# Suction pool cleaner

**Who it is for**
- Owners of inground pools who want the floor cleaned while the filter pump runs.
- We supply it complete to a large pool-equipment manufacturer, who reopens prices every year. It must go together quickly, with nothing to set or adjust on the line.

**What it does**
- It travels over the pool floor by itself and sends leaves and grit up the hose.
- Its only power is the pump's suction: about 130 l/min at 8 kPa. No electrics.
- It takes a new heading at least every 2 minutes.

**Targets**
- Cleaning path: at least 340 mm wide.
- Size without hose: at most 450 mm wide, 230 mm front to back, 230 mm high.
- Mass, dry: at most 1.7 kg.
- The hose connection turns freely all round and leans at least 15° from upright.
- Hauled out full of water, by its front edge or its hose fitting: 100 N upward.
- Life: 1,000 running hours.

**Fits**
- Floating hose, 32 mm bore, about 10 m long, whose end pushes onto a 1½ in pool hose taper (38 mm at the tip).
- Pool pole with a ¼ in pin.

**Environment**
- Chlorinated water, and full sun when out of the pool.
- Plaster, tile and vinyl liners: only soft parts may touch the floor.

**Service**
- Owners clear a jam without tools.
- Dealers replace worn parts with ordinary screwdrivers.

**Making it**
- 30,000 a year.
- We are a plastics moulder with hand assembly.
- A mould may have two side slides at most. We can strip an undercut off a core only if the piece is round all over.

The designer's answer:

**What the water can do**

The pump gives 2.2 l/s at 8 kPa, about 17 W, and most of that has to carry dirt up the hose. Whatever drives the head must take little and let leaves through.

My first idea is a paddle wheel geared to road wheels. It puts all the driving power through gears, all the time, in gritty water. The alternative is to shake the head and let leaning bristles turn the shaking into small forward steps. Then the gears only have to steer. I take the second.

The shaker is a polyurethane arch, hollow side down, hanging from a pivot tube in a chamber 58.6 by 101 mm. Water passing on one side clings to the arch's back and pulls it across. It strikes the front and rear walls in turn, at about 18.5° each way. At a stop the open side is some 27 mm wide, so leaves get by. Two loose acetal strips in the arch's edges close most of the side gaps. I expect about 500 swings a minute, there and back, and a mean 0.07 N·m. Both are estimates still to be tested in water.

The bristles stand in a ring round the head, in two rows, about 270 tufts leaning 12°. The outer row is 379 mm across, which sets the cleaning path. Inside the ring a rubber skirt hangs 6 mm above the floor. Its edge is about 840 mm long, so the gap is 5,000 mm², and the full flow would enter at 0.4 m/s. Two windows in the lower body's deck admit some water from above, so the real figure is lower.

**Steering by lifting one side**

If the head turned only at walls, it could circle for longer than 2 minutes. Turning the hose connection by gears would mean twisting 10 m of hose. Instead I push a small brush down, 88 mm off centre. It goes 6 mm below the other bristles and tips the head; the far side keeps stepping and the head swings round.

The arch drives this through a face ratchet with 24 teeth. From wall to wall is 37° and two teeth are 30°, which leaves 7° for play. With 20 teeth, two would need 36°, and the play of over 1° in the ratchet's dogs would use up the rest. A stainless leaf, 0.4 mm thick and 42 mm long, holds the drum on the return stroke. Each 1.5 mm tooth adds 3 × 190,000 × 0.4 × 1.5 / (2 × 42²), about 97 MPa, to its preload.

At 500 swings the drum turns at 42 rpm, and I want the cam that pushes the brush to take some two and a half minutes a turn. That is about 100 to 1. The cam should share the long shaft with the arch, so the number of gear meshes must be even. Two meshes would need 102-tooth wheels, 128 mm across at module 1.25. On a shaft 75 mm above the floor they would reach 139 mm, through the 123.5 mm roof. Four meshes of 32 to 10 teeth give 105 to 1 with wheels 42 mm across, and three of the gears can be identical.

The cam has two legs, so a lift comes every 76 s. The legs are unequal and hold the brush down for about 20 s and 12 s, so the turns differ. I allow 15 N at the floor, and the return spring adds 4 N. On a 33 mm leg that is 0.63 N·m; with friction I take 0.8 N·m. On the last wheel's 20 mm pitch radius this is 40 N, so I make that wheel up to 4.8 mm wide against 4 mm for the others. Back at the drum it is 0.8 / 105, about 0.008 N·m. With the leaf's drag the arch must give about 0.025 N·m forward, and 0.02 N·m back to slip the ratchet.

**Fitting it under one roof**

A gear train behind the chamber would stack up like this: 108 mm of chamber, 68 mm of gears, 37 mm of brush ring, and 43 mm for a bumper and its gap. That is 256 mm, over the 230 mm limit. So the train lies beside the chamber, along the wide axis.

One ABS lower body carries chamber, gear bay and shaft posts, all open upward, so the drive drops in from above. Notches in the posts set the gear centres and nothing needs adjusting. Rubber blocks keep the 6 mm stainless 316 shaft in the notches and stop it endwise. Gears and ratchet are acetal, which runs wet on stainless steel.

A cap closes the chamber and takes the hose swivel. An ASA shroud covers the cap, the drive and the lower body, since ASA stands sun well; the ABS stays in its shade. The bumper is a PP rail round the front and sides, with four foam floats that lighten the nose.

At 30,000 a year every plastic piece we make is injection moulded, with 0.75° of draft on most walls. The brush ring lies tipped 12° in its mould, so that the pins for its blind tuft holes pull straight. The rubber skirt and shaft blocks are pressed, the shafts are cut from ground rod, the leaf is stamped, the floats are die-cut, and the springs are coiled. Hose, filament, screws and washer are bought.

The swivel is a socket on a hollow 45 mm ball. A lip moulded in the socket would have to be stripped off its core, and the pole lugs make that piece anything but round. So the lip is on a separate closed ring, welded into the socket and then snapped over the ball.

**Hauling it out**

With 100 N up at the middle of the front rail, each side arm carries 50 N at 122 mm where it meets its foot. Two walls of about 3 by 41 mm take that at roughly 4 MPa. The feet pivot on their rear edge: 100 N × 186 mm is 18.6 N·m. Shared between the screws by their levers of 36 and 16 mm, this puts about 215 N on each long screw. Each has 15 mm of thread in the PP, so the shear is about 1 MPa.

At the swivel, the ball wedges against a seat that ends 15° below its equator. 100 / (2π tan 15°) is 60 N of hoop tension in about 13 mm² of ring, near 5 MPa. The weld has 300 mm² and sees 0.3 MPa. Two bayonet lugs pass the pull to the cap, and the cap's shoulder bears up under the shroud, so its clips carry none of it.

**Putting it together**

The leaf, two centre combs and the lift brush go into the lower body first. The loaded long shaft drops in with its blocks. The idlers slide into mesh down a ramp and are held by one screw, and the cap clips on. The skirt is buttoned round. Shroud, bumper and brush ring come down as one unit, fixed by four screws from below. The swivel locks with a quarter turn, and the hose pushes on. There are no cables.

For a jam, the owner turns the swivel out by its finger tabs and reaches in through a 44 mm opening, or from below, where the chamber is open. Those same four screws open the head for a dealer.

**Check against the brief**

- Cleaning path: met, 379 mm between the centres of the outer tufts.
- Size: met, 400 by 202 mm, and about 211 mm high with the swivel at full lean.
- Mass: met on an estimate of 1.5 kg.
- Hose connection: met, free all round and 17° of lean.
- Fits: met, 38 mm at the taper's tip and a 6.5 mm eye for the pole's pin.
- Hauling: to be tested. The workings above come to 5 MPa at most, where PP yields near 30 and acetal near 60, but they leave out the twist in the front rail and the bending of the shroud's deck.
- New heading: to be tested, with the drive on 130 l/min. It comes every 76 s if the arch keeps 500 swings a minute; 2 minutes need about 320.
- Life: to be tested. 1,000 hours are 30 million swings for the arch and, at two teeth a swing, 60 million clicks for ratchet and leaf.
- Soft contact: met; only bristles and polyurethane fingers stand on the floor.
- Chlorine and sun: to be tested on the PP bumper, the acetal swivel socket and the polyethylene hose cuff, which weather less well than ASA, and in chlorine on the acetal drive, the nylon bristles, and the 301 leaf and 304 springs, which resist it less well than the 316 shafts.
- Leaves and grit: to be tested, up the full 10 m of hose.
- No adjustment: met, as notches fix the gear centres and no piece has a setting.
- Quick assembly: not shown; the hand work has yet to be timed.
- Moulds: not shown; the side slides and undercuts of each piece must be worked out against our limit of two slides and round stripping.
- Jams without tools: met in the chamber and the swivel; missed in the gear bay, where the four screws must come out. Before release they must become screws that an owner can undo by hand. Other heads alone won't do: they sit up inside the lower body's rim, and the rear pair's centres are 6.4 mm from its wall, so a head there can be 12 mm across at most and fingers can't get round it. A place with room for fingers, clear of the floor, and a thread that a hand can turn time after time have to be worked out; the long pair's hold at 215 N and unclipping the cap by hand have to be tested. The model still has the screws that need a tool.
- Dealer service: met, except that the swivel is replaced as a unit and tufts come with their brush.

One weak spot stays open. The gear train has no overload clutch. If the lift brush jams, the arch's mean torque alone can put some 300 N on the last wheel's teeth, over seven times their working load, and they will break. A clutch would be one more wearing part in dirty water, but one must go in before release, slipping above the working 40 N and below what the teeth can bear. That strength has to be worked out, and the model has no such clutch yet.

design.py (build123d, millimetres) builds the pieces and their assembly, and ends with product, the parts list, where each made piece names the folder of its shop programs. Its other words: bodies: what moves as one, the first standing still; joins: how the copies of a body hold; joints: a tree, each at 0 in the pose drawn; holds_by: the pair that keeps a setting, or hand, or load; lifted: off the floor for this move; stops: copies that meet at the end of a range; couples: gears, screws, belts and cables; followers: pushed along until they touch; springs: their two ends; order: each copy with the way it comes from, and how far; show: about six seconds of the product at work; slack: loose by nature, but captive; bends: pressed aside as the other moves; in_place: wound, tied or threaded where it sits; yearly: how many are made in a year; spec: the ratings, loads, sizes and flows of such a product; drives: what moves each axis. Part 1 of 2:

FILE: design.py
"""Wheelless suction pool cleaner: x along the body, y to the rear, origin on the floor under the swivel."""
import functools
import math

from build123d import *


DRAFT = 0.75
SLOPE = math.tan(math.radians(DRAFT))
CUT = Mode.SUBTRACT
LATCH_PLAY = 0.25  # behind each barb and bayonet lug

# Shroud
WALL = 2.8
RIM_X, RIM_REAR, RIM_FRONT, RIM_Z = 197, 70, -88, 22
RIM_REAR_R, RIM_FRONT_R, RIM_EDGE_R = 26, 80, 3.6
DECK = dict(top=56, apex=30, across=1400, along=500)  # height, y of the crest, radii in x and in y
TOP_Z = 123.5
CROWN = dict(top=TOP_Z, apex=0, across=600, along=600)
# Dome rows: z, rear y, half width at the rear, at the shaft and at the front, front y
DOME = [(30, 67, 145, 134, 98, -77), (80, 64.5, 139, 126, 95, -69.5), (128, 39, 125, 115, 91, -45)]
DOME_REAR_R, DOME_FRONT_R, DOME_BOW, DOME_EDGE_R, DOME_FOOT_R = 20, 19, 1.5, 11, 10
PANEL = [(48, 59, -72.6), (80, 70, -68), (112, 81, -56.9)]  # z, half width, y of the recess
PANEL_CORNER_R, PANEL_BLEND = 6, 2
NECK_D, SEAT_D, SEAT_UNDER_Z = 56, 64, 119.6
VENT_X, VENT_D = 51.5, 2.6
RING_SEATS = (30, 90)  # ribs that carry the brush ring
CLAWS = {"rear": (60,), "front": (-30, -65)}  # degrees round the corners at which ribs grip the brush ring
CLAW_T, CLAW_W, CLAW_L, RING_GRIP = 1.4, 3.2, 7, 0.16

# Bumper
RAIL_X, RAIL_Y, RAIL_R, RAIL_W = 189, -120, 46, 22  # centre line and width
RAIL_BOTTOM, RAIL_WAIST, RAIL_TOP, RAIL_CROWN, RAIL_EDGE_R = 46, 66, 87, 1.5, 4
RAIL_END, RAIL_END_R, RAIL_END_DROP, FOOT_Y = 70, 25, 11, 2
POD_X, POD_TOP, POD_FRONT, POD_SHOULDER, POD_REAR, POD_BLEND = 154, 80, 7.5, 31, 66, 2.5
LEDGE_Z, LEDGE_W, LEDGE_R = 63, 2, 1  # the step round each pod
SLOT_W, WEB_TOP = 8.4, 5.5
BUMPER_WALL, POCKET_W, WEB = 3, 15, 2.6
SIDE_WEBS = (18, -4)  # y of the cross webs in each arm
INSERTS = 4
FOOT_VENT = 7
INSERT_PITCH = 2 * (RAIL_X - RAIL_R) / INSERTS
INSERT_FOOT_W, INSERT_FOOT_T = 16.6, 2
LOBE_L, LOBE_W, LOBE_H, LOBE_PITCH, LOBE_HOOK = 20, 7.6, 2, 22.4, 1
INSERT_WALL, INSERT_PLAY, FLOAT_L, FLOAT_H, FLOAT_T, FLOAT_R, FLOAT_GRIP = 2.6, 0.2, 60, 10, 8, 1, 0.6

# Brush ring
RING_INSET, RING_W, RING_REAR_R, RING_TOP, RING_TAB_T = 3.1, 15.3, 48, 32, 4
TUFT_ROWS, TUFT_PITCH, TUFT_ROOT_D, TUFT_GRIP, TUFT_TIP_D, LEAN = (7.5, 14.1), 6.8, 3.6, 0.12, 6.4, 12
TUFT_DEPTH = 2 * TUFT_ROOT_D  # every tuft stands on the floor of a blind hole

# Screws: #10-16 and #4 self-tappers
SCREW_D, SCREW_PILOT, SCREW_CLEAR, BOSS_D, SHORT_SCREW, LONG_SCREW = 4.8, 3.8, 5.3, 9.6, 25, 45
SMALL_D, SMALL_PILOT, SHAFT_SCREW, POST_SCREW = 2.9, 2.3, 16, 9.5
REAR_SCREW, FRONT_SCREW, BUMPER_SCREW = (162, 30), (154, -26.5), (185, 50)
BODY_SCREW_Z, BUMPER_SCREW_Z, FRONT_SEAT, FRONT_CUP_D = 17, 38, 28, BOSS_D + 0.8

# Lower body, about the long shaft
AXIS_Y, AXIS_Z, SHAFT_D, BORE_D, BORE_LAND = -7.5, 75, 6, 6.2, 5
BODY_X, BODY_Y, BODY_REAR_R, BODY_FRONT_R, BODY_WALL = 171, 54, 18, 52, 2.5
BODY_BOTTOM, BUTTON_Z, FLOOR_UNDER, FLOOR_Z, BODY_DECK, BAY_TOP, BAY_X = 12, 21, 22.5, 25, 32.5, 40, 103.5
CHAMBER_X, CHAMBER_Y, CHAMBER_OUT_X, CHAMBER_LEAD = 29.3, 50.5, 32.8, 0.8
WINDOW_X, WINDOW_W, WINDOW_MARGIN = 131, 23, 7
FLOOR_MID = (FLOOR_UNDER + FLOOR_Z) / 2
LUG_X, LUG_Y, LUG_W, PEG_LUG_TOP, CLIP_LUG_TOP, PEG_D = 40, 44, 16, 71, 66, 5.6
PEG_LUGS, CLIP_LUGS = [(LUG_X, -LUG_Y), (-LUG_X, LUG_Y)], [(LUG_X, LUG_Y), (-LUG_X, -LUG_Y)]
POST_X, POST_W, POST_TOP, BLOCK_W, BLOCK_BELOW, BLOCK_ABOVE, BLOCK_HOLE = 106.5, 18, 77, 14, 9, 7, 10
BLOCK_GRIP, BLOCK_SQUEEZE = 0.5, 0.3  # in the pocket and on the shaft; under the shroud's ribs
NOTCH_PLAY, AIR_HOLE = 0.1, 2
BUTTONS = {"rear": (-146, -70, 0, 70, 146), "front": (-111, 0, 111), "end": 17}
BUTTON_STEM, BUTTON_HEAD, BUTTON_H = 5, 8, 1.6
STRIPS, STRIP_L, STRIP_OUT = (-90, -49, 49, 90), 20, 3.7
SKIRT_T, SKIRT_BOTTOM, SKIRT_EAR_R = 2, 6, 7
COMB_X, COMB_L, COMB_T, COMB_FLANGE, COMB_SLOT, COMB_FINGERS, COMB_COLLAR = 63, 88, 3.4, 26, 18, 17, 32
COMB_KEY = 5.4  # the rear prong is so thick, and fits only the rear end of its slot
TAB_X, TAB_W, TAB_T, TAB_R, TAB_FOOT, TAB_FREE = 52.5, 9, 0.4, 2.5, 22, 5  # TAB_FREE: degrees of preload
TAB_EYE, TAB_EYE_AT, NIB_H, BRIDGE_AT, BRIDGE_W = 3.2, 5.5, 0.6, 15.5, 4  # AT: ahead of the tab's bend
TAB_PLAY, TAB_RAMP_L, TAB_RAMP_H = 0.2, 2, 0.8  # over the foot under the bridge; the lead-in beyond it

# Oscillator
ARCH_DROP, ARCH_R, ARCH_T, ARCH_HALF, ARCH_SPAN, TUBE_R, TUBE_HALF = 44, 37, 6, 28.5, 101, 9.5, 28.9
THRUST_D, THRUST_X = 11, 29.7  # the boss on which the clutch spring presses it against the left wall
SEAL_R, SEAL_T, SEAL_W, SEAL_SPAN, SEAL_AT = 33.6, 2.2, 10.5, 95, 18.5
HEX_AF, HEX_L, HEX_GRIP, SWING = 12, 46, 0.3, 18.5

# Ratchet and gears; the x of each piece's origin on its shaft
DISC_X, DISC_R, DISC_T, DISC_HUB_D = 34, 31, 2.5, 14.2
RATCHET_TEETH, SAW_H, SAW_L, SAW_R = 24, 1.6, 5, 21
CLUTCH_X, CLUTCH_LIFT = DISC_X + DISC_T + SAW_H + 0.05, 2.2
DOGS, DOG_R, DOG_T, DOG_W, DOG_SLOT = 6, 13, 3.4, 6, 5.95  # four teeth to a dog, so that the teeth keep their phase however it goes in
DRUM_X, DRUM_L, DRUM_R, DRUM_TOOTH, DRUM_WEB, DRUM_HUB_D = 46, 12, 19, 1.5, 2.5, 10.5
MODULE, WHEEL_TEETH, PINION_TEETH, SHIFT, BACKLASH = 1.25, 32, 10, 0.35, 0.2
WHEEL_W, PINION_W, HUB_L, HUB_D, END_PLAY = 4, 5.9, 1, 9.6, 0.1
NOSE_D, NOSE_L = 7.8, 0.6  # each wheel's thrust face runs inside the gate marks on the pinion behind it
PINION_GATE_R = NOSE_D / 2 + 0.7
CAM_WHEEL = (0.4, 5.2)  # the faces of the last wheel, which bears most
GEAR_PITCH = HUB_L + WHEEL_W + PINION_W + END_PLAY
STAGE = WHEEL_TEETH / PINION_TEETH
CENTRES = MODULE * (WHEEL_TEETH + PINION_TEETH) / 2
GEAR_X = [DRUM_X + DRUM_L + PINION_W + END_PLAY + (k - 1) * GEAR_PITCH / 2 for k in range(4)]
CAM_X, CAM_HUB_D, CAM_REACH, LEG_X, LEG_T, PAD_W, CAM_END = GEAR_X[3], 19, 33, 91.6, 3, 4.6, 97.2
LEG_DWELLS, LEG_CORNER_R = (27, 7), 1.2  # degrees across the tips of the large and the small leg
TOWER_X, TOWER_W, TOWER_Y, TOWER_D, TOWER_TOP, CRADLE_X, BAY_RIB_X = 85.6, 9.4, -16.5, 11, 84, 53.4, 75
SHORT_SHAFT_X, SHORT_SHAFT_L, IDLER_RAMP = 51, 39, 18

# Lift brush
LIFT_X, LIFT_W, LIFT_L, LIFT_H, LIFT_STROKE, LIFT_SPARE, LIFT_CLEAR, LIFT_TUFTS = 88, 15.8, 90, 9, 10, 1, 4, 13
GUIDE_W, GUIDE_D, GUIDE_TOP, GUIDE_PLAY = 4.2, 6.8, 70, 0.4
FIN_X, FIN_T, FIN_FRONT, FIN_REAR, FIN_RAMP = 94.1, 3.4, -17, 2, 30  # its ramp rises to a crest under the shaft
FIN_TOP = AXIS_Z - CAM_REACH + LIFT_STROKE
LIFT_POST = (-TUFT_PITCH / 2, 0)  # in place of a middle tuft: spring, cam and floor all act at y = 0
LIFT_HOLES = [hole for side in (-1, 1) for k in range(LIFT_TUFTS) if (hole := (side * TUFT_PITCH / 2, (k - LIFT_TUFTS // 2) * TUFT_PITCH)) != LIFT_POST]
SPRING_POST = (LIFT_X + LIFT_POST[0], LIFT_POST[1])
SPRING_POST_D, SPRING_POST_TOP, SPRING_CUP_D, WASHER_D, WASHER_T = 6.6, 50, 14, 12.7, 1
CUP_TOP = SPRING_POST_TOP - LIFT_STROKE - LIFT_SPARE
LIFT_SPRING = dict(wire=0.6, outer=9.5, active_coils=9, free_length=38, fitted_length=SPRING_POST_TOP - FLOOR_Z)
CLUTCH_SPRING = dict(wire=0.8, outer=20, active_coils=4, free_length=21, fitted_length=DRUM_X + DRUM_L - DRUM_WEB - CLUTCH_X - DISC_T)

# Chamber cap
CAP_WALL, CAP_EAVES, CAP_NECK_Z, CAP_SHOULDER_D, CAP_TOP, CAP_LEDGE = 2.4, 87, 111, 61, 122.2, 2.5
CAP_X = 32.6
DETENT_H, DETENT_RAMPS, DETENT_ROOT, DETENT_SLIT = 0.95, (55, 25), 54, 1.2  # ramps out and in; the angle at which its arm ends
CLIP_X, CLIP_T, CLIP_W, CLIP_BARB, HOOD_R, HOOD_END = 42, 1.6, 6.5, 0.7, 25, 78

# Swivel, hose cuff and hose
BALL_Z, BALL_R, BALL_TOP, BALL_NECK_R, FLANGE_R, FLANGE_H = 150, 22.5, 10, 18.5, 30.5, 5
STEM_R, STEM_L, BAYONET_R, BAYONET_W = 22, 10, 24.4, 10
BAYONET_TOP, BAYONET_H, BAYONET_LEAD = CAP_TOP - CAP_LEDGE - LATCH_PLAY - TOP_Z, 4, 0.8
FINGER_R, FINGER_W = 39, 15
SOCKET_R, SOCKET_SKIRT, SEAT_R = 25.6, 9, BALL_R + 0.15
RETAINER_R, RETAINER_TOP, LIP_R = 24, -1, BALL_R - 0.6
LIP_Z = -math.sqrt(SEAT_R ** 2 - LIP_R ** 2)
WELD_TOP, WELD_L, WELD_GRIP = -3.5, 2, 0.2  # the retainer's shear weld, and what melts off its diameter
WELD_R = RETAINER_R - WELD_GRIP / 2
SPIGOT_D, SPIGOT_TIP_D, SPIGOT_TOP, SPIGOT_BORE = 39.4, 38, 58, 32  # 1 1/2 in pool hose taper
SPIGOT_ROOT = 18
EYE_Y, EYE_Z, EYE_R, EYE_D, CHEEK_T, CHEEK_GAP, CHEEK_ROOT = 43, 4, 7, 6.5, 3, 2.8, 9
CUFF_AT, CUFF_L, CUFF_D, BAND_D, BAND_L = 31, 61, 44, 47, 17
HOSE_D, HOSE_BORE, HOSE_PITCH, HOSE_RIB_R, HOSE_RIBS, HOSE_BEND, HOSE_BEND_RIBS = 41.2, 32, 6, 2.6, 30, 4.5, (3, 8)
HOSE_WALL, HOSE_END = 0.9, 2 * HOSE_PITCH  # its plain end lies in the cuff
POSE = dict(rear=6, left=4.5, turn=10)


def drafted(rise):
    return abs(rise) * SLOPE


def tan(degrees):
    return math.tan(math.radians(degrees))


def polar(r, degrees):
    return r * math.cos(math.radians(degrees)), r * math.sin(math.radians(degrees))


def pad(x, y, w, d, z0, z1, r=0.0, taper=1, mode=Mode.ADD):
    """A block that is w by d at z0 and narrows toward z1 by the draft (taper -1: it widens)."""
    ends = []
    for z, less in ((z0, 0), (z1, taper * drafted(z1 - z0))):
        with BuildSketch(Plane.XY.offset(z)) as end:
            with Locations((x, y)):
                RectangleRounded(w - 2 * less, d - 2 * less, max(r - less, 0.3)) if r else Rectangle(w - 2 * less, d - 2 * less)
        ends.append(end.sketch)
    return loft(ends, ruled=True, mode=mode)


def peg(x, y, d, z0, z1, taper=1, mode=Mode.ADD):
    """A round boss or hole that is d across at z0 and narrows toward z1 by the draft."""
    with BuildSketch(Plane((x, y, 0), (1, 0, 0), (0, -1, 0))) as half:
        Polygon((0, z0), (d / 2, z0), (d / 2 - taper * drafted(z1 - z0), z1), (0, z1), align=None)
    return revolve(half.sketch, Axis((x, y, 0), (0, 0, 1)), mode=mode)


def profile(points, plane=Plane.XZ):
    """A closed outline; a point with four numbers is an arc through the first two to the last two."""
    with BuildSketch(plane) as outline:
        with BuildLine():
            here = points[0]
            for p in [*points[1:], points[0]]:
                if len(p) == 4:
                    ThreePointArc(here, p[:2], p[2:])
                elif math.dist(here, p) > 1e-6:
                    Line(here, p)
                here = p[-2:]
        make_face()
    return outline.sketch


def oblong(z, x, rear, front, rear_r, front_r, inset=0.0):
    """The plan of shroud, brush ring and lower body: tight corners behind, wide ones in front."""
    with BuildSketch(Plane.XY.offset(z)) as plan:
        with Locations((0, (rear + front) / 2)):
            Rectangle(2 * (x - inset), rear - front - 2 * inset)
        corners = plan.vertices().group_by(Axis.Y)
        fillet(corners[0], front_r - inset)
        fillet(plan.vertices().group_by(Axis.Y)[-1], rear_r - inset)
    return plan.sketch


def rim_plan(z, inset=0.0):
    return oblong(z, RIM_X, RIM_REAR, RIM_FRONT, RIM_REAR_R, RIM_FRONT_R, inset)


def ring_plan(z, inset):
    return oblong(z, RIM_X, RIM_REAR, RIM_FRONT, RING_REAR_R, RIM_FRONT_R, inset)


def body_plan(z, inset=0.0):
    return oblong(z, BODY_X, BODY_Y, -BODY_Y, BODY_REAR_R, BODY_FRONT_R, inset)


def both_sides(x, y):
    return [(-x, y), (x, y)]


# ---------------------------------------------------------------- shroud

@functools.cache
def vault(top, apex, across, along, wall=0.0):
    """All that lies under a doubly curved roof."""
    half, reach = RIM_X + 30, 150
    with BuildPart() as under:
        ribs = []
        for x in (-half, 0, half):
            crest = top - wall - x * x / (2 * across)
            eaves = crest - reach * reach / (2 * along)
            ribs.append(profile([(apex - reach, crest - 150), (apex + reach, crest - 150), (apex + reach, eaves), (apex, crest, apex - reach, eaves)], Plane.YZ.offset(x)))
        loft(ribs)
    return under.part


def dome_plan(z, rear, rear_x, mid_x, front_x, front, wall):
    rear, rear_x, mid_x, front_x, front = rear - wall, rear_x - wall, mid_x - wall, front_x - 0.6 * wall, front + wall
    with BuildSketch(Plane.XY.offset(z)) as plan:
        add(profile([(-rear_x, rear), (-mid_x, AXIS_Y, -front_x, front), (0, front - DOME_BOW, front_x, front), (mid_x, AXIS_Y, rear_x, rear)], Plane.XY))
        fillet(plan.vertices().group_by(Axis.Y)[0], DOME_FRONT_R - wall)
        fillet(plan.vertices().group_by(Axis.Y)[-1], DOME_REAR_R - wall)
    return plan.sketch


def panel_recess(wall):
    """The recessed front panel, which runs out into the dome's brow."""
    (z0, x0, y0), (z1, _, y1), (z2, x2, y2) = PANEL
    with BuildPart() as recess:
        with BuildSketch(Plane.XZ.offset(-y2 - 10)) as front:
            Polygon((-x0 - wall, z0 - wall), (x0 + wall, z0 - wall), (x2 + wall, z2 + 1), (-x2 - wall, z2 + 1), align=None)
            fillet(front.vertices().group_by(Axis.Y)[0], PANEL_CORNER_R + wall)
        extrude(amount=60)
        back = profile([(y0 - 40, z0 - 5), (y0 - 0.4 + wall, z0 - 5), (y1 + wall, z1, y2 + wall, z2), (y0 - 40, z2)], Plane.YZ)
        extrude(back, RIM_X, both=True, mode=Mode.INTERSECT)
        floor = recess.faces().sort_by(Axis.Y)[-1]
        fillet([e for e in floor.edges() if e.center().Z < z2 - 1], PANEL_BLEND + wall)
    return recess.part


@functools.cache
def shroud_skin(wall=0.0):
    """The shroud as one solid; with a wall, the room inside it."""
    with BuildPart() as skin:
        loft([dome_plan(*row, wall) for row in DOME])
        add(vault(**CROWN, wall=wall), mode=Mode.INTERSECT)
        fillet(skin.faces().sort_by(Axis.Z)[-1].edges(), DOME_EDGE_R - wall)
        add(vault(**DECK, wall=wall))
        deck = skin.faces().filter_by(lambda f: len(f.inner_wires()) == 1)[0]
        fillet(deck.inner_wires()[0].edges(), DOME_FOOT_R + wall)
        low = RIM_Z - wall
        loft([rim_plan(low, wall - drafted(wall)), rim_plan(TOP_Z + 5, wall + drafted(TOP_Z + 5 - RIM_Z))], ruled=True, mode=Mode.INTERSECT)
        bottom = skin.faces().sort_by(Axis.Z)[0]
        sides = skin.faces().filter_by(lambda f: abs(f.bounding_box().min.Z - low) < 0.01 and not f.is_same(bottom))
        fillet([e for f in sides for e in f.edges() if e.bounding_box().min.Z > RIM_Z + 1], RIM_EDGE_R - wall)
        add(panel_recess(wall), mode=CUT)
    return skin.part


def deck_height(x, y):
    return DECK["top"] - x * x / (2 * DECK["across"]) - (y - DECK["apex"]) ** 2 / (2 * DECK["along"])


def ring_rib(reach, top, claw):
    """A rib that sits on the brush ring and bites into its outer face; with a claw, into its inner face too. x points out from the rim."""
    lean, tip = drafted(RING_TOP - RIM_Z), RING_TOP - CLAW_L
    outer, inner = -RING_INSET - RING_GRIP / 2, RING_GRIP / 2 - RING_INSET - RING_W
    side = [(10, RIM_Z + 0.5), (outer + 0.6, RIM_Z + 0.5), (outer - drafted(2.5), RIM_Z + 2.5), (outer - lean, RING_TOP)]
    if claw:
        side += [(inner + lean, RING_TOP), (inner + drafted(tip + 1.5 - RIM_Z), tip + 1.5), (inner - 0.6, tip), (-reach, tip)]
    else:
        side += [(-reach, RING_TOP)]
    with BuildPart() as rib:
        pad(0, 0, 3 * reach + 20, CLAW_T - 0.2, RIM_Z, top, taper=-1)
        extrude(profile([*side, (-reach - drafted(top - RING_TOP), top), (10, top)]), 2 * CLAW_T, both=True, mode=Mode.INTERSECT)
    return rib.part


def claw_places():
    """On the right half of the brush ring's plan: the middle of its end, and round both corners."""
    corners = {"rear": (RIM_REAR - RING_REAR_R, RING_REAR_R), "front": (RIM_FRONT + RIM_FRONT_R, RIM_FRONT_R)}
    return [Location((RIM_X, (corners["rear"][0] + corners["front"][0]) / 2)),
            *(Location((RIM_X - r, y), angle) * Location((r, 0)) for name, (y, r) in corners.items() for angle in CLAWS[name])]


def make_shroud():
    seat, claw = ring_rib(RING_INSET + 2.5, DECK["top"] + 14, False), ring_rib(RING_INSET + RING_W + CLAW_W, DECK["top"], True)
    ribs = [*(Location((x, y), angle) * seat for x in RING_SEATS for y, angle in ((RIM_REAR, 90), (RIM_FRONT, -90))), *(place * claw for place in claw_places())]
    with BuildPart() as inside:
        add(shroud_skin(WALL))
        # The brush ring is pressed in between these ribs
        add([*ribs, *(rib.mirror(Plane.YZ) for rib in ribs)], mode=CUT)
        # Ribs that hold the shaft blocks down against the cam's thrust
        for x, y in (*both_sides(POST_X + BLOCK_W / 2 + 1, AXIS_Y - SHAFT_D / 2), *both_sides(POST_X + BLOCK_W / 2 + 1, AXIS_Y + SHAFT_D / 2)):
            pad(x, y, 2 * BLOCK_W, 1.1, AXIS_Z + BLOCK_ABOVE - BLOCK_SQUEEZE, TOP_Z, taper=-1, mode=CUT)
        # Bosses for the lower body and pads for the bumper's screws
        for screw, seat in ((REAR_SCREW, BODY_DECK), (FRONT_SCREW, FRONT_SEAT)):
            for x, y in both_sides(*screw):
                peg(x, y, BOSS_D, seat, DECK["top"], taper=-1, mode=CUT)
        for x, y in both_sides(*BUMPER_SCREW):
            peg(x, y, BOSS_D + 1, BUMPER_SCREW_Z, DECK["top"], taper=-1, mode=CUT)
        peg(0, 0, SEAT_D, SEAT_UNDER_Z, TOP_Z, taper=-1, mode=CUT)
    with BuildPart() as shroud:
        add(shroud_skin())
        peg(0, 0, SEAT_D, TOP_Z - 2, TOP_Z)
        add(inside.part, mode=CUT)
        peg(0, 0, NECK_D + 0.6, SEAT_UNDER_Z - 1, TOP_Z + 1, mode=CUT)
        for x, y in both_sides(VENT_X, 0):
            peg(x, y, VENT_D, TOP_Z - 8, TOP_Z, mode=CUT)
        for x, y in (*both_sides(*REAR_SCREW), *both_sides(*BUMPER_SCREW)):
            peg(x, y, SCREW_CLEAR + 0.2, BODY_DECK - 1, deck_height(x, y) + 2, mode=CUT)
        for x, y in both_sides(*FRONT_SCREW):
            peg(x, y, SCREW_PILOT + 0.2, FRONT_SEAT, BODY_SCREW_Z + SHORT_SCREW + 0.6, mode=CUT)
    return shroud.part


# ---------------------------------------------------------------- bumper

def rail_plan(z, inset):
    """The U of the rail, with its rounded rear ends."""
    out, inn = RAIL_W / 2 - inset, inset - RAIL_W / 2
    with BuildSketch(Plane.XY.offset(z)) as plan:
        with Locations((0, (RAIL_END - inset + RAIL_Y - out) / 2)):
            Rectangle(2 * (RAIL_X + out), RAIL_END - inset - RAIL_Y + out)
        fillet(plan.vertices().group_by(Axis.Y)[0], RAIL_R + out)
        fillet(plan.vertices().group_by(Axis.Y)[-1], RAIL_END_R - inset)
        with Locations((0, RAIL_Y - inn)):
            RectangleRounded(2 * (RAIL_X + inn), 2 * (RAIL_END - RAIL_Y), RAIL_R + inn, align=(Align.CENTER, Align.MIN), mode=CUT)
    return plan.sketch


def pod_plan(z, inset, reach=RAIL_X - 2):
    """The foot's pod on the inner side of the right arm."""
    x, front, rear = POD_X + inset, POD_FRONT + 1.3 * inset, POD_REAR - inset
    with BuildSketch(Plane.XY.offset(z)) as plan:
        Polygon((x, POD_SHOULDER + 0.4 * inset), (RAIL_X - 6, front), (reach, front), (reach, rear - 6), (reach - 8, rear), (x, rear), align=None)
        fillet(plan.vertices().group_by(Axis.X)[0], 8 - inset)
    return plan.sketch


def tail_cut(top, wall=0.0):
    """What the rounded rear end takes off a top at this height."""
    run = 2 * RAIL_END_DROP + 4
    r = (run ** 2 + RAIL_END_DROP ** 2) / (2 * RAIL_END_DROP)
    cy, cz = RAIL_END - run, top - r
    arc = [(cy + dy, cz + dz) for dy, dz in (polar(r - wall, a) for a in (90, 60, 30))]
    side = profile([(RAIL_Y - 30, top - wall), arc[0], (*arc[1], *arc[2]), (RAIL_END + 20, arc[2][1]), (RAIL_END + 20, top + 20), (RAIL_Y - 30, top + 20)], Plane.YZ)
    return extrude(side, RAIL_X + 30, both=True, mode=Mode.PRIVATE)


def rail_cell(start, end, width, z0, z1):
    """A pocket or slot along the right half of the rail, between two distances from the middle of the front."""
    cx, cy, bend = RAIL_X - RAIL_R, RAIL_Y + RAIL_R, RAIL_R * math.pi / 2
    ends = []
    for z, less in ((z0, 0), (z1, drafted(z1 - z0))):
        def at(s, u):
            if s <= cx:
                return s, RAIL_Y - u
            if s >= cx + bend:
                return RAIL_X + u, cy + s - cx - bend
            dx, dy = polar(RAIL_R + u, math.degrees((s - cx) / RAIL_R) - 90)
            return cx + dx, cy + dy
        a, b, u = start + less, end - less, width / 2 - less
        via = lambda u: at((a + b) / 2, u) if cx < (a + b) / 2 < cx + bend else ()
        with BuildSketch(Plane.XY.offset(z)) as cell:
            add(profile([at(a, u), (*via(u), *at(b, u)), at(b, -u), (*via(-u), *at(a, -u))], Plane.XY))
            fillet(cell.vertices(), 1.5 - less)
        ends.append(cell.sketch)
    return loft(ends, ruled=True, mode=Mode.PRIVATE)


def rail_webs():
    """Distances of the cross webs along the right half of the rail."""
    cx, bend = RAIL_X - RAIL_R, RAIL_R * math.pi / 2
    return [0, INSERT_PITCH, cx, cx + bend / 2, cx + bend, *(cx + bend + y - RAIL_Y - RAIL_R for y in reversed(SIDE_WEBS))]


@functools.cache
def foot_room(wall):
    """The hollow in the right foot."""
    low = RIM_Z + 8
    with BuildPart() as pod:
        loft([pod_plan(low, wall, RAIL_X - 3), pod_plan(POD_TOP + 1, wall + 1.2, RAIL_X - 3.7)], ruled=True)
        add(tail_cut(POD_TOP, wall), mode=CUT)
        loft([pod_plan(low, wall - LEDGE_W, RAIL_X - 4), pod_plan(LEDGE_Z - wall, wall - LEDGE_W + 0.6, RAIL_X - 4.5)], ruled=True)
        pad(RAIL_X, SIDE_WEBS[0] - WEB / 2 - 12, RAIL_W - 3, 29, low - 1, POD_TOP + 2, taper=-1, mode=CUT)
    with BuildPart() as room:
        ends = []
        for z, inset in ((low - 1, wall + 0.8), (RAIL_TOP + 1, wall + 1.6)):
            x, rear, r = RAIL_X + RAIL_W / 2 - inset, RAIL_END - inset, RAIL_END_R - inset
            front, inner = SIDE_WEBS[0] + inset - 2.3, RAIL_X - RAIL_W / 2 + inset
            tip = math.degrees(math.acos((inner - x + r) / r))
            arc = [(x - r + dx, rear - r + dy) for dx, dy in (polar(r, tip / 2), polar(r, tip))]
            ends.append(profile([(inner, front), (x, front), (x, rear - r), (*arc[0], *arc[1])], Plane.XY.offset(z)))
        loft(ends, ruled=True)
        add(tail_cut(RAIL_TOP, wall), mode=CUT)
        add(pod.part)
    return room.part


@functools.cache
def bumper_skin():
    low, high = 2 * RAIL_WAIST - RAIL_TOP - 8, RAIL_TOP + 8
    crown = RAIL_CROWN * ((high - RAIL_WAIST) / (RAIL_TOP - RAIL_WAIST)) ** 2
    with BuildPart() as pod:
        loft([pod_plan(LEDGE_Z - 3, 0), pod_plan(high, drafted(high - LEDGE_Z))], ruled=True)
        add(tail_cut(POD_TOP), mode=CUT)
        fillet([e for e in pod.edges() if e.bounding_box().min.Z > RAIL_WAIST + 1 and e.center().X < RAIL_X - RAIL_W / 2 - 2], RAIL_EDGE_R)
    with BuildPart() as ledge:
        loft([pod_plan(low - 1, drafted(LEDGE_Z - low) - LEDGE_W), pod_plan(LEDGE_Z, -LEDGE_W)], ruled=True)
        fillet(ledge.edges().group_by(Axis.Z)[-1], LEDGE_R)
    with BuildPart() as skin:
        loft([rail_plan(low, crown), rail_plan(RAIL_WAIST, 0), rail_plan(high, crown)])
        add(tail_cut(RAIL_TOP), mode=CUT)
        fillet([e for e in skin.edges() if e.bounding_box().min.Z > RAIL_WAIST + 2], RAIL_EDGE_R)
        step = profile([(RAIL_Y - 30, low - 1), (FOOT_Y + 3, low - 1), (FOOT_Y, RAIL_BOTTOM), (RAIL_Y - 30, RAIL_BOTTOM)], Plane.YZ)
        extrude(step, RAIL_X + 30, both=True, mode=CUT)
        underside = skin.faces().filter_by(Plane.XY).filter_by_position(Axis.Z, RAIL_BOTTOM - 0.1, RAIL_BOTTOM + 0.1)[0]
        fillet([e for e in underside.edges() if e.center().Y < FOOT_Y - 1], 1.4)
        add([pod.part, pod.part.mirror(Plane.YZ)])
        fillet([e for e in skin.edges(Select.NEW) if e.bounding_box().max.Z > LEDGE_Z - 2], POD_BLEND)
        add([ledge.part, ledge.part.mirror(Plane.YZ)])
        add(vault(**DECK), mode=CUT)
    return skin.part


def make_bumper():
    webs, roof = rail_webs(), RAIL_TOP - BUMPER_WALL
    with BuildPart() as hollows:
        add(foot_room(BUMPER_WALL))
        for x, y in (REAR_SCREW, BUMPER_SCREW):  # screw bosses
            peg(x, y, BOSS_D - 0.6, RIM_Z, RAIL_TOP, taper=-1, mode=CUT)
        for (x, y), top in ((REAR_SCREW, POD_TOP), (BUMPER_SCREW, RAIL_TOP - 2)):
            peg(x, y, SCREW_PILOT + 0.3, deck_height(x, y) - 2, top - BUMPER_WALL, mode=Mode.ADD)
        pad(RAIL_X, SIDE_WEBS[0], FOOT_VENT, 4 * WEB, RAIL_BOTTOM - 8, roof)  # lets the air out of the foot
        for start, end in zip(webs, webs[1:]):
            add(rail_cell(start + WEB / 2, end - WEB / 2, POCKET_W + 0.2, RAIL_BOTTOM - 8, roof))
            add(rail_cell(start + WEB_TOP / 2, end - WEB_TOP / 2, SLOT_W, RAIL_TOP + 1, roof - 1))
    with BuildPart() as bumper:
        add(bumper_skin())
        add(hollows.part, mode=CUT)
        add(hollows.part.mirror(Plane.YZ), mode=CUT)
    return bumper.part


def slab(x, z, w, h, y0, y1, r):
    """A block across y that is w by h at y = 0 and narrows to both sides by the draft."""
    faces = []
    for y in (y0, 0, y1):
        less = 2 * drafted(y)
        with BuildSketch(Plane.XZ.offset(-y)) as face:
            with Locations((x, z)):
                RectangleRounded(w - 2 * less, h - 2 * less, r - less)
        faces.append(face.sketch)
    return loft(faces, ruled=True)


def insert_hooks():
    """x of each hook of an insert, and the side to which it catches."""
    return [(-LOBE_PITCH, 1), (0, -1), (LOBE_PITCH, 1)]


def make_bumper_insert():
    """A frame round a float; its three sprung hooks catch over the rear and the front wall of the rail in turn. z = 0 is the rail's underside."""
    length, high, bar = INSERT_PITCH - WEB - 1.6, RAIL_TOP - RAIL_BOTTOM, FLOAT_H - FLOAT_GRIP
    half, wall, tip, catch = POCKET_W / 2 - drafted(bar) - INSERT_PLAY, SLOT_W / 2 - INSERT_PLAY, SLOT_W / 2 + LOBE_HOOK, high + 0.1
    with BuildPart() as lobe:
        with BuildSketch(Plane.XY.offset(high - 1.5)):
            with Locations((0, tip - LOBE_W / 2)):
                RectangleRounded(LOBE_L, LOBE_W, 2)
        extrude(amount=LOBE_H + 1.5)
        fillet(lobe.edges().group_by(Axis.Z)[-1], 1.3)
        ramp = profile([(-wall, high - 1.5), (0, high - 1.5), (wall, high - 1.4), (wall, catch), (tip, catch), (tip, catch + 0.4), (wall - 0.2, high + LOBE_H - 0.1), (0, high + LOBE_H), (-wall, high + LOBE_H)], Plane.YZ)
        extrude(ramp, LOBE_L, both=True, mode=Mode.INTERSECT)
    with BuildPart() as insert:
        slab(0, -INSERT_FOOT_T / 2, length, INSERT_FOOT_T, -INSERT_FOOT_W / 2, INSERT_FOOT_W / 2, 0.8)
        # Posts, bar and the hooks' arms
        for x, _ in both_sides((FLOAT_L - FLOAT_GRIP + INSERT_WALL) / 2, 0):
            slab(x, (bar + INSERT_WALL - 1) / 2, INSERT_WALL, bar + INSERT_WALL + 1, -half, half, 0.6)
        slab(0, bar + INSERT_WALL / 2 - 0.1, FLOAT_L, INSERT_WALL - 0.2, -FLOAT_T / 2 - 1, FLOAT_T / 2 + 1, 0.6)
        for x, side in insert_hooks():
            with Locations((x, side * (wall - INSERT_WALL / 2), bar + 1)):
                Box(LOBE_L - 4, INSERT_WALL, high - bar - 1, align=(Align.CENTER, Align.CENTER, Align.MIN))
            add(Location((x, 0), 90 - 90 * side) * lobe.part)
    return insert.part


def make_float():
    """Closed-cell PE foam, cut from sheet; 4 g of lift each. It is squeezed into the insert's frame."""
    with BuildPart() as foam:
        with BuildSketch():
            RectangleRounded(FLOAT_L, FLOAT_H, FLOAT_R)
        extrude(amount=FLOAT_T)
    return foam.part


# ---------------------------------------------------------------- swivel and hose

def make_swivel_ball():
    """Hollow ball on a flange with two finger tabs and a bayonet stem. z = 0 lies on the shroud."""
    centre, top, half = BALL_Z - TOP_Z, BAYONET_TOP, BAYONET_W / 2
    neck = centre - math.sqrt(BALL_R ** 2 - BALL_NECK_R ** 2)
    lip = math.sqrt(BALL_R ** 2 - BALL_TOP ** 2)
    with BuildPart() as lug:  # its leading edge is ramped
        revolve(profile([(STEM_R - 1, top - BAYONET_H), (BAYONET_R - 1, top - BAYONET_H), (BAYONET_R, top - BAYONET_H + 1), (BAYONET_R, top), (STEM_R - 1, top)]), Axis.Z)
        side = profile([(0.1 - half, top - BAYONET_H), (half - 0.1, top - BAYONET_H), (half, top), (3 * BAYONET_LEAD - half, top), (-half, top - BAYONET_LEAD)], Plane.YZ)
        extrude(side, FLANGE_R, dir=(1, 0, 0), mode=Mode.INTERSECT)
    with BuildPart() as ball:
        revolve(profile([
            (STEM_R - 2.3, -STEM_L), (STEM_R - 0.8, -STEM_L), (STEM_R - 0.15, 1 - STEM_L), (STEM_R, 0), (FLANGE_R, 0), (FLANGE_R, FLANGE_H - 1.5),
            (FLANGE_R - 1, FLANGE_H, FLANGE_R - 2.5, FLANGE_H + 0.8), (BALL_NECK_R + 2.6, neck - 5), (BALL_NECK_R + 0.4, neck - 3, BALL_NECK_R, neck),
            (BALL_R, centre, lip, centre + BALL_TOP), (lip - 1.3, centre + BALL_TOP), (BALL_R - 3.8, centre), (BALL_R - 4.8, centre - 7, BALL_NECK_R - 2.5, neck + 1),
            (BALL_NECK_R - 2.6, neck - 3), (STEM_R - 2.5, FLANGE_H - 1)]), Axis.Z)
        # The flange is cored out from below, except over the bayonet lugs
        groove = lambda r: profile([(r, -0.5), (FLANGE_R - 2.6, -0.5), (FLANGE_R - 2.8, FLANGE_H - 1.8), (r + 0.2, FLANGE_H - 1.8 + 0.4 * (FLANGE_R - 3 - r))])
        revolve(groove(BAYONET_R + 0.2), Axis.Z, mode=CUT)
        for turn in (0, 180):
            span = math.degrees(BAYONET_W / BAYONET_R)
            revolve(groove(STEM_R + 0.1).rotate(Axis.Z, turn + span / 2 + 1.5), Axis.Z, 177 - span, mode=CUT)
            add(lug.part.rotate(Axis.Z, turn))
        with BuildPart() as fingers:
            with BuildSketch():
                SlotOverall(2 * FINGER_R, FINGER_W)
            extrude(amount=FLANGE_H - 0.8)
            fillet(fingers.edges().group_by(Axis.Z)[-1], 2)
            Cylinder(FLANGE_R - 2, 3 * FLANGE_H, mode=CUT)
    return ball.part


def spigot_r(z):
    return (SPIGOT_D + (SPIGOT_TIP_D - SPIGOT_D) * (z - SPIGOT_ROOT) / (SPIGOT_TOP - SPIGOT_ROOT)) / 2


def cheek_gap():
    """The slot between the pole lugs."""
    with BuildPart() as gap:
        pad(0, EYE_Y, CHEEK_GAP, 2 * EYE_Y + 2, -SOCKET_SKIRT, SPIGOT_ROOT, taper=-1)
    return gap.part


def make_swivel_socket():
    """Sits on the ball, whose centre is the origin; hose spigot above, pole lugs behind, and in the skirt the step of a shear weld."""
    bore, throat, step = SPIGOT_BORE / 2, SPIGOT_BORE / 2 + 0.55, WELD_TOP - WELD_L
    with BuildPart() as socket:
        pad(0, EYE_Y, CHEEK_GAP + 2 * CHEEK_T, 2 * EYE_Y, -SOCKET_SKIRT, SPIGOT_ROOT)
        add(cheek_gap(), mode=CUT)
        cheek = profile([(BALL_NECK_R, EYE_Z - CHEEK_ROOT - 2), (EYE_Y, EYE_Z - EYE_R), (EYE_Y + EYE_R, EYE_Z, EYE_Y, EYE_Z + EYE_R), (BALL_NECK_R, EYE_Z + CHEEK_ROOT - 1)], Plane.YZ)
        extrude(cheek, 10, both=True, mode=Mode.INTERSECT)
        with Locations((0, EYE_Y, EYE_Z)):
            Cylinder(EYE_D / 2, 20, rotation=(0, 90, 0), mode=CUT)
        Sphere(SEAT_R + 1, mode=CUT)
        peg(0, 0, 2 * RETAINER_R + 1, 0, -SOCKET_SKIRT, taper=0, mode=CUT)
        revolve(profile([
            (RETAINER_R + 0.2, -SOCKET_SKIRT), (SOCKET_R, -SOCKET_SKIRT), (SOCKET_R - drafted(EYE_Z + SOCKET_SKIRT), EYE_Z), (SOCKET_R - 1.8, EYE_Z + 7.5, SPIGOT_D / 2, SPIGOT_ROOT),
            (spigot_r(SPIGOT_TOP - 1), SPIGOT_TOP - 1), (SPIGOT_TIP_D / 2 - 0.6, SPIGOT_TOP), (bore, SPIGOT_TOP), (throat, math.sqrt(SEAT_R ** 2 - throat ** 2)),
            (*polar(SEAT_R, 25), SEAT_R, 0), (SEAT_R + 0.05, RETAINER_TOP), (WELD_R - drafted(step - RETAINER_TOP), RETAINER_TOP),
            (WELD_R, step), (RETAINER_R + 0.1, step - WELD_GRIP)]), Axis.Z)
    return socket.part


def make_swivel_retainer():
    """A closed ring. It is welded into the empty skirt by a horn on its foot; then a hand press snaps its lip over the ball."""
    seat = lambda z: (math.sqrt(SEAT_R ** 2 - z ** 2), z)
    with BuildPart() as retainer:
        revolve(profile([
            seat(LIP_Z), (*seat((LIP_Z + RETAINER_TOP) / 2), *seat(RETAINER_TOP)), (WELD_R - 0.15, RETAINER_TOP), (WELD_R - 0.1, WELD_TOP + WELD_GRIP), (RETAINER_R, WELD_TOP),
            (RETAINER_R + drafted(SOCKET_SKIRT + WELD_TOP), -SOCKET_SKIRT), (BALL_R + 0.1, -SOCKET_SKIRT), (LIP_R, LIP_Z - 0.5)]), Axis.Z)
    return retainer.part


def make_hose_cuff():
    step, grip = CUFF_L - BAND_L, 0.03
    with BuildPart() as cuff:
        revolve(profile([
            (spigot_r(CUFF_AT) + 0.6, 0), (CUFF_D / 2 - 0.5, 0), (CUFF_D / 2, 0.6), (CUFF_D / 2 + 0.45, step), (BAND_D / 2, step), (BAND_D / 2 - 0.2, CUFF_L - 0.8), (BAND_D / 2 - 0.9, CUFF_L),
            (HOSE_D / 2 + 0.9, CUFF_L), (HOSE_D / 2 + drafted(HOSE_END), step + 1 + HOSE_END), (HOSE_D / 2, step + 1), (spigot_r(CUFF_AT + step + 1) - grip, step + 1), (spigot_r(CUFF_AT + 1) - grip, 1)]), Axis.Z)
    return cuff.part


def hose_places():
    """Where each rib of the hose begins; it bends a little where it leaves the cuff."""
    (first, last), places = HOSE_BEND_RIBS, [Location()]
    for rib in range(HOSE_RIBS):
        places.append(places[-1] * Location((0, 0, HOSE_PITCH), (0, -HOSE_BEND / (last - first) * (first <= rib < last), 0)))
    return places


def make_hose():
    """The first stretch of a thin-walled corrugated pool cleaner hose, whose plain end is drawn as welded."""
    (first, last), places, crest = HOSE_BEND_RIBS, hose_places(), HOSE_D / 2 - HOSE_RIB_R
    knots = [places[0], *places[first + 1:last + 1], places[-1]]
    plain = HOSE_END // HOSE_PITCH
    with BuildPart() as hose:
        for less, mode in ((0, Mode.ADD), (HOSE_WALL, CUT)):
            r, middle = HOSE_RIB_R - less, HOSE_PITCH / 2
            rib = profile([(0, middle - r), (crest, middle - r), (crest + r, middle, crest, middle + r), (0, middle + r)])
            add(Solid.make_loft([Wire.make_circle(HOSE_BORE / 2 + HOSE_WALL - less, Plane(place)) for place in knots], ruled=True), mode=mode)
            add([place * revolve(rib, Axis.Z, mode=Mode.PRIVATE) for place in places[plain:-1]], mode=mode)
            peg(0, 0, HOSE_D - 2 * less, less, HOSE_END - 0.4 - less, taper=-1, mode=mode)
    return hose.part


# ---------------------------------------------------------------- brushes

def tuft_hole(grip=0.0):
    """A blind, cored hole along z from its mouth; with a grip, the fold of filaments that fills it."""
    with BuildPart() as hole:
        peg(0, 0, TUFT_ROOT_D + grip, TUFT_DEPTH, -1.2, taper=-1)
    return hole.part


def make_brush_ring():
    """A solid band with two rows of leaning tuft holes. z = 0 is its underside."""
    high, inner, hole, back = RING_TOP - RIM_Z, RING_INSET + RING_W, tuft_hole(), tan(LEAN + 3)
    with BuildPart() as ring:
        loft([ring_plan(0, RING_INSET), ring_plan(high, RING_INSET + drafted(high))], ruled=True)
        loft([ring_plan(0, inner), ring_plan(high, inner - drafted(high))], ruled=True, mode=CUT)
        # Tabs that lie over the lower body's stop strips
        for side, wall in ((1, RIM_REAR - inner), (-1, RIM_FRONT + inner)):
            tip, root = AXIS_Y + side * (BODY_Y + 0.6), wall + side * 0.5
            tab = profile([(root, 0), (tip, 0), (tip + side * back * RING_TAB_T, RING_TAB_T), (root - side * back * (high - RING_TAB_T), RING_TAB_T), (root, high)], Plane.YZ)
            for x in STRIPS:
                with BuildPart():
                    pad(x, wall, STRIP_L, 2 * RING_W, 0, high, taper=side)
                    extrude(tab, RIM_X, both=True, mode=Mode.INTERSECT)
        add([Location((x, y, 0), (LEAN, 0, 0)) * hole for x, y in tuft_places()], mode=CUT)
    return ring.part


@functools.cache
def tuft_places():
    """Where the ring's tufts leave its underside."""
    places = []
    for row, inset in enumerate(TUFT_ROWS):
        line = ring_plan(0, inset).wire()
        count = int(line.length / TUFT_PITCH)
        places += [(p.X, p.Y + TUFT_DEPTH / 2 * tan(LEAN)) for p in (line @ ((k + row / 2) / count) for k in range(count))]
    return places


def tuft(free, lean):
    """A stapled bundle of filaments that splays toward its trimmed tip. The origin is the mouth of its hole."""
    shear, flutes = math.tan(math.radians(lean)), 7
    with BuildPart() as bundle:
        for down, d, groove in ((0.4, TUFT_ROOT_D + 0.8, 0.9), (free / 5, TUFT_TIP_D - 0.8, 0.8), (free, TUFT_TIP_D, 0.7)):
            with BuildSketch(Plane.XY.offset(-down)):
                with Locations((0, down * shear)):
                    Polygon(*[polar(d / 2 * (groove if k % 2 else 1), 180 * k / flutes) for k in range(2 * flutes)], align=None)
        loft(ruled=True)
        add(tuft_hole(TUFT_GRIP).rotate(Axis.X, lean))
    return bundle.part


def make_ring_tuft():
    return tuft(RIM_Z, LEAN)


def make_lift_tuft():
    return tuft(FLOOR_UNDER - LIFT_H - LIFT_CLEAR, 0)


def make_lift_brush():
    """A bar of tufts with a guide stem, a ramped fin for the cam and a post for its spring. z = 0 lies under the floor."""
    crest, post, hole = FIN_TOP - FLOOR_UNDER, SPRING_POST_TOP - FLOOR_UNDER, tuft_hole()
    front = FIN_FRONT - 1
    with BuildPart() as brush:
        pad(FIN_X - LIFT_X, (FIN_FRONT + FIN_REAR) / 2, FIN_T, FIN_REAR - FIN_FRONT, 0, crest, r=0.8)
        ramp = profile([(front, 0), (FIN_REAR + 1, 0), (FIN_REAR + 1, crest), (0, crest), (front, crest + front * tan(FIN_RAMP))], Plane.YZ)
        extrude(ramp, LIFT_W, both=True, mode=Mode.INTERSECT)
        pad(0, 0, LIFT_W, LIFT_L, 0, -LIFT_H, r=3)
        pad(TOWER_X - LIFT_X, TOWER_Y, GUIDE_W, GUIDE_D, 0, GUIDE_TOP - FLOOR_UNDER, r=1)
        peg(*LIFT_POST, SPRING_POST_D, 0, post)
        peg(*LIFT_POST, SMALL_PILOT + 0.1, post, post - POST_SCREW - 1, mode=CUT)
        peg(*LIFT_POST, TUFT_ROOT_D, -LIFT_H, post - POST_SCREW - 3, mode=CUT)
        add([Location((x, y, -LIFT_H)) * hole for x, y in LIFT_HOLES], mode=CUT)
    return brush.part

def make_centre_brush():
    """A polyurethane comb whose fingers lean and give like the tufts; two unlike prongs clip it into the floor, at z = 0, one way round."""
    flange, spine, finger, prong = 2.4, 5, 2.4, 3.4
    pitch, drift = (COMB_L - 6) / COMB_FINGERS, (FLOOR_UNDER - spine) * math.tan(math.radians(LEAN))
    catch, half = COMB_COLLAR - FLOOR_UNDER + LATCH_PLAY, COMB_SLOT / 2 - 0.1
    with BuildPart() as comb:
        for x in (-COMB_FLANGE / 2, 0, COMB_FLANGE / 2):
            with BuildSketch(Plane.YZ.offset(x)):
                with Locations((0, -flange / 2)):
                    Rectangle(COMB_L - 2 * drafted(x), flange - 2 * drafted(x))
        loft(ruled=True)
        with BuildSketch(Plane.YZ):
            with Locations((0, -(spine + 1) / 2)):
                Rectangle(COMB_L - 2, spine - 1)
            with Locations(*[(k * pitch - COMB_L / 2 + 3, 0) for k in range(COMB_FINGERS)]):
                Polygon((0, -spine), (drift + 0.5, -FLOOR_UNDER), (drift + finger - 0.5, -FLOOR_UNDER), (finger, -spine), align=None)
        extrude(amount=COMB_T / 2, both=True)
        barb = [(half - prong, -1), (half, -1), (half, catch), (half + 0.9, catch), (half - 0.8, catch + 3.6), (half - prong + 0.4, catch + 3.6)]
        for side, thick in ((-1, COMB_T), (1, COMB_KEY)):
            extrude(profile([(side * y, z) for y, z in barb], Plane.YZ), thick / 2, both=True)
    return comb.part


# ---------------------------------------------------------------- lower body, cap and skirt

def button_planes():
    """A plane on the lower body's wall for each of the skirt's buttons, its normal pointing out."""
    return [*(Plane((x, BODY_Y, BUTTON_Z), (1, 0, 0), (0, 1, 0)) for x in BUTTONS["rear"]),
            *(Plane((x, -BODY_Y, BUTTON_Z), (1, 0, 0), (0, -1, 0)) for x in BUTTONS["front"]),
            *(Plane((side * BODY_X, BUTTONS["end"], BUTTON_Z), (0, 1, 0), (side, 0, 0)) for side in (-1, 1))]


def floor_cores():
    """Hollows that rise from under the floor into posts, lugs, towers and guides: x, y, w, d, top."""
    return [*((x, y, POST_W - 4, POST_W - 4, AXIS_Z - BLOCK_BELOW - BODY_WALL) for x, y in both_sides(POST_X, 0)),
            *((x - math.copysign(0.8, x), y, LUG_W - 2, LUG_W - 1.6, top - BODY_WALL) for lugs, top in ((PEG_LUGS, PEG_LUG_TOP), (CLIP_LUGS, CLIP_LUG_TOP)) for x, y in lugs),
            (CRADLE_X, -CENTRES, TOWER_W - 3.6, TOWER_D - 3.6, AXIS_Z - 6),
            (TOWER_X, -CENTRES, TOWER_W - 3.6, TOWER_D - 4, AXIS_Z - SHAFT_SCREW),
            (TOWER_X, TOWER_Y, GUIDE_W + GUIDE_PLAY, GUIDE_D + GUIDE_PLAY, GUIDE_TOP + 2),
            (FIN_X, (FIN_FRONT + FIN_REAR) / 2, FIN_T + GUIDE_PLAY + 0.2, FIN_REAR - FIN_FRONT + GUIDE_PLAY, CUP_TOP)]


def front_cups():
    """Cups in the deck that locate the shroud's front bosses."""
    return both_sides(FRONT_SCREW[0], FRONT_SCREW[1] - AXIS_Y)


def notch(x0, x1, y, d):
    """A U-shaped seat for a shaft at the height of the axis, with a lead-in."""
    r = d / 2
    seat = profile([(y - r, AXIS_Z), (y, AXIS_Z - r, y + r, AXIS_Z), (y + r + 0.5, AXIS_Z + 3), (y - r - 0.5, AXIS_Z + 3)], Plane.YZ.offset(x0))
    extrude(seat, x1 - x0, dir=(1, 0, 0), mode=CUT)


def tab_place():
    """y of the tab's bend, and the length of its leaf: the tip lies under the drum's first tooth below the axis."""
    y, z = polar(DRUM_R - DRUM_TOOTH + 0.05, -360 / RATCHET_TEETH)
    return y - TAB_R, AXIS_Z + z - 0.05 - FLOOR_Z - TAB_R - TAB_T
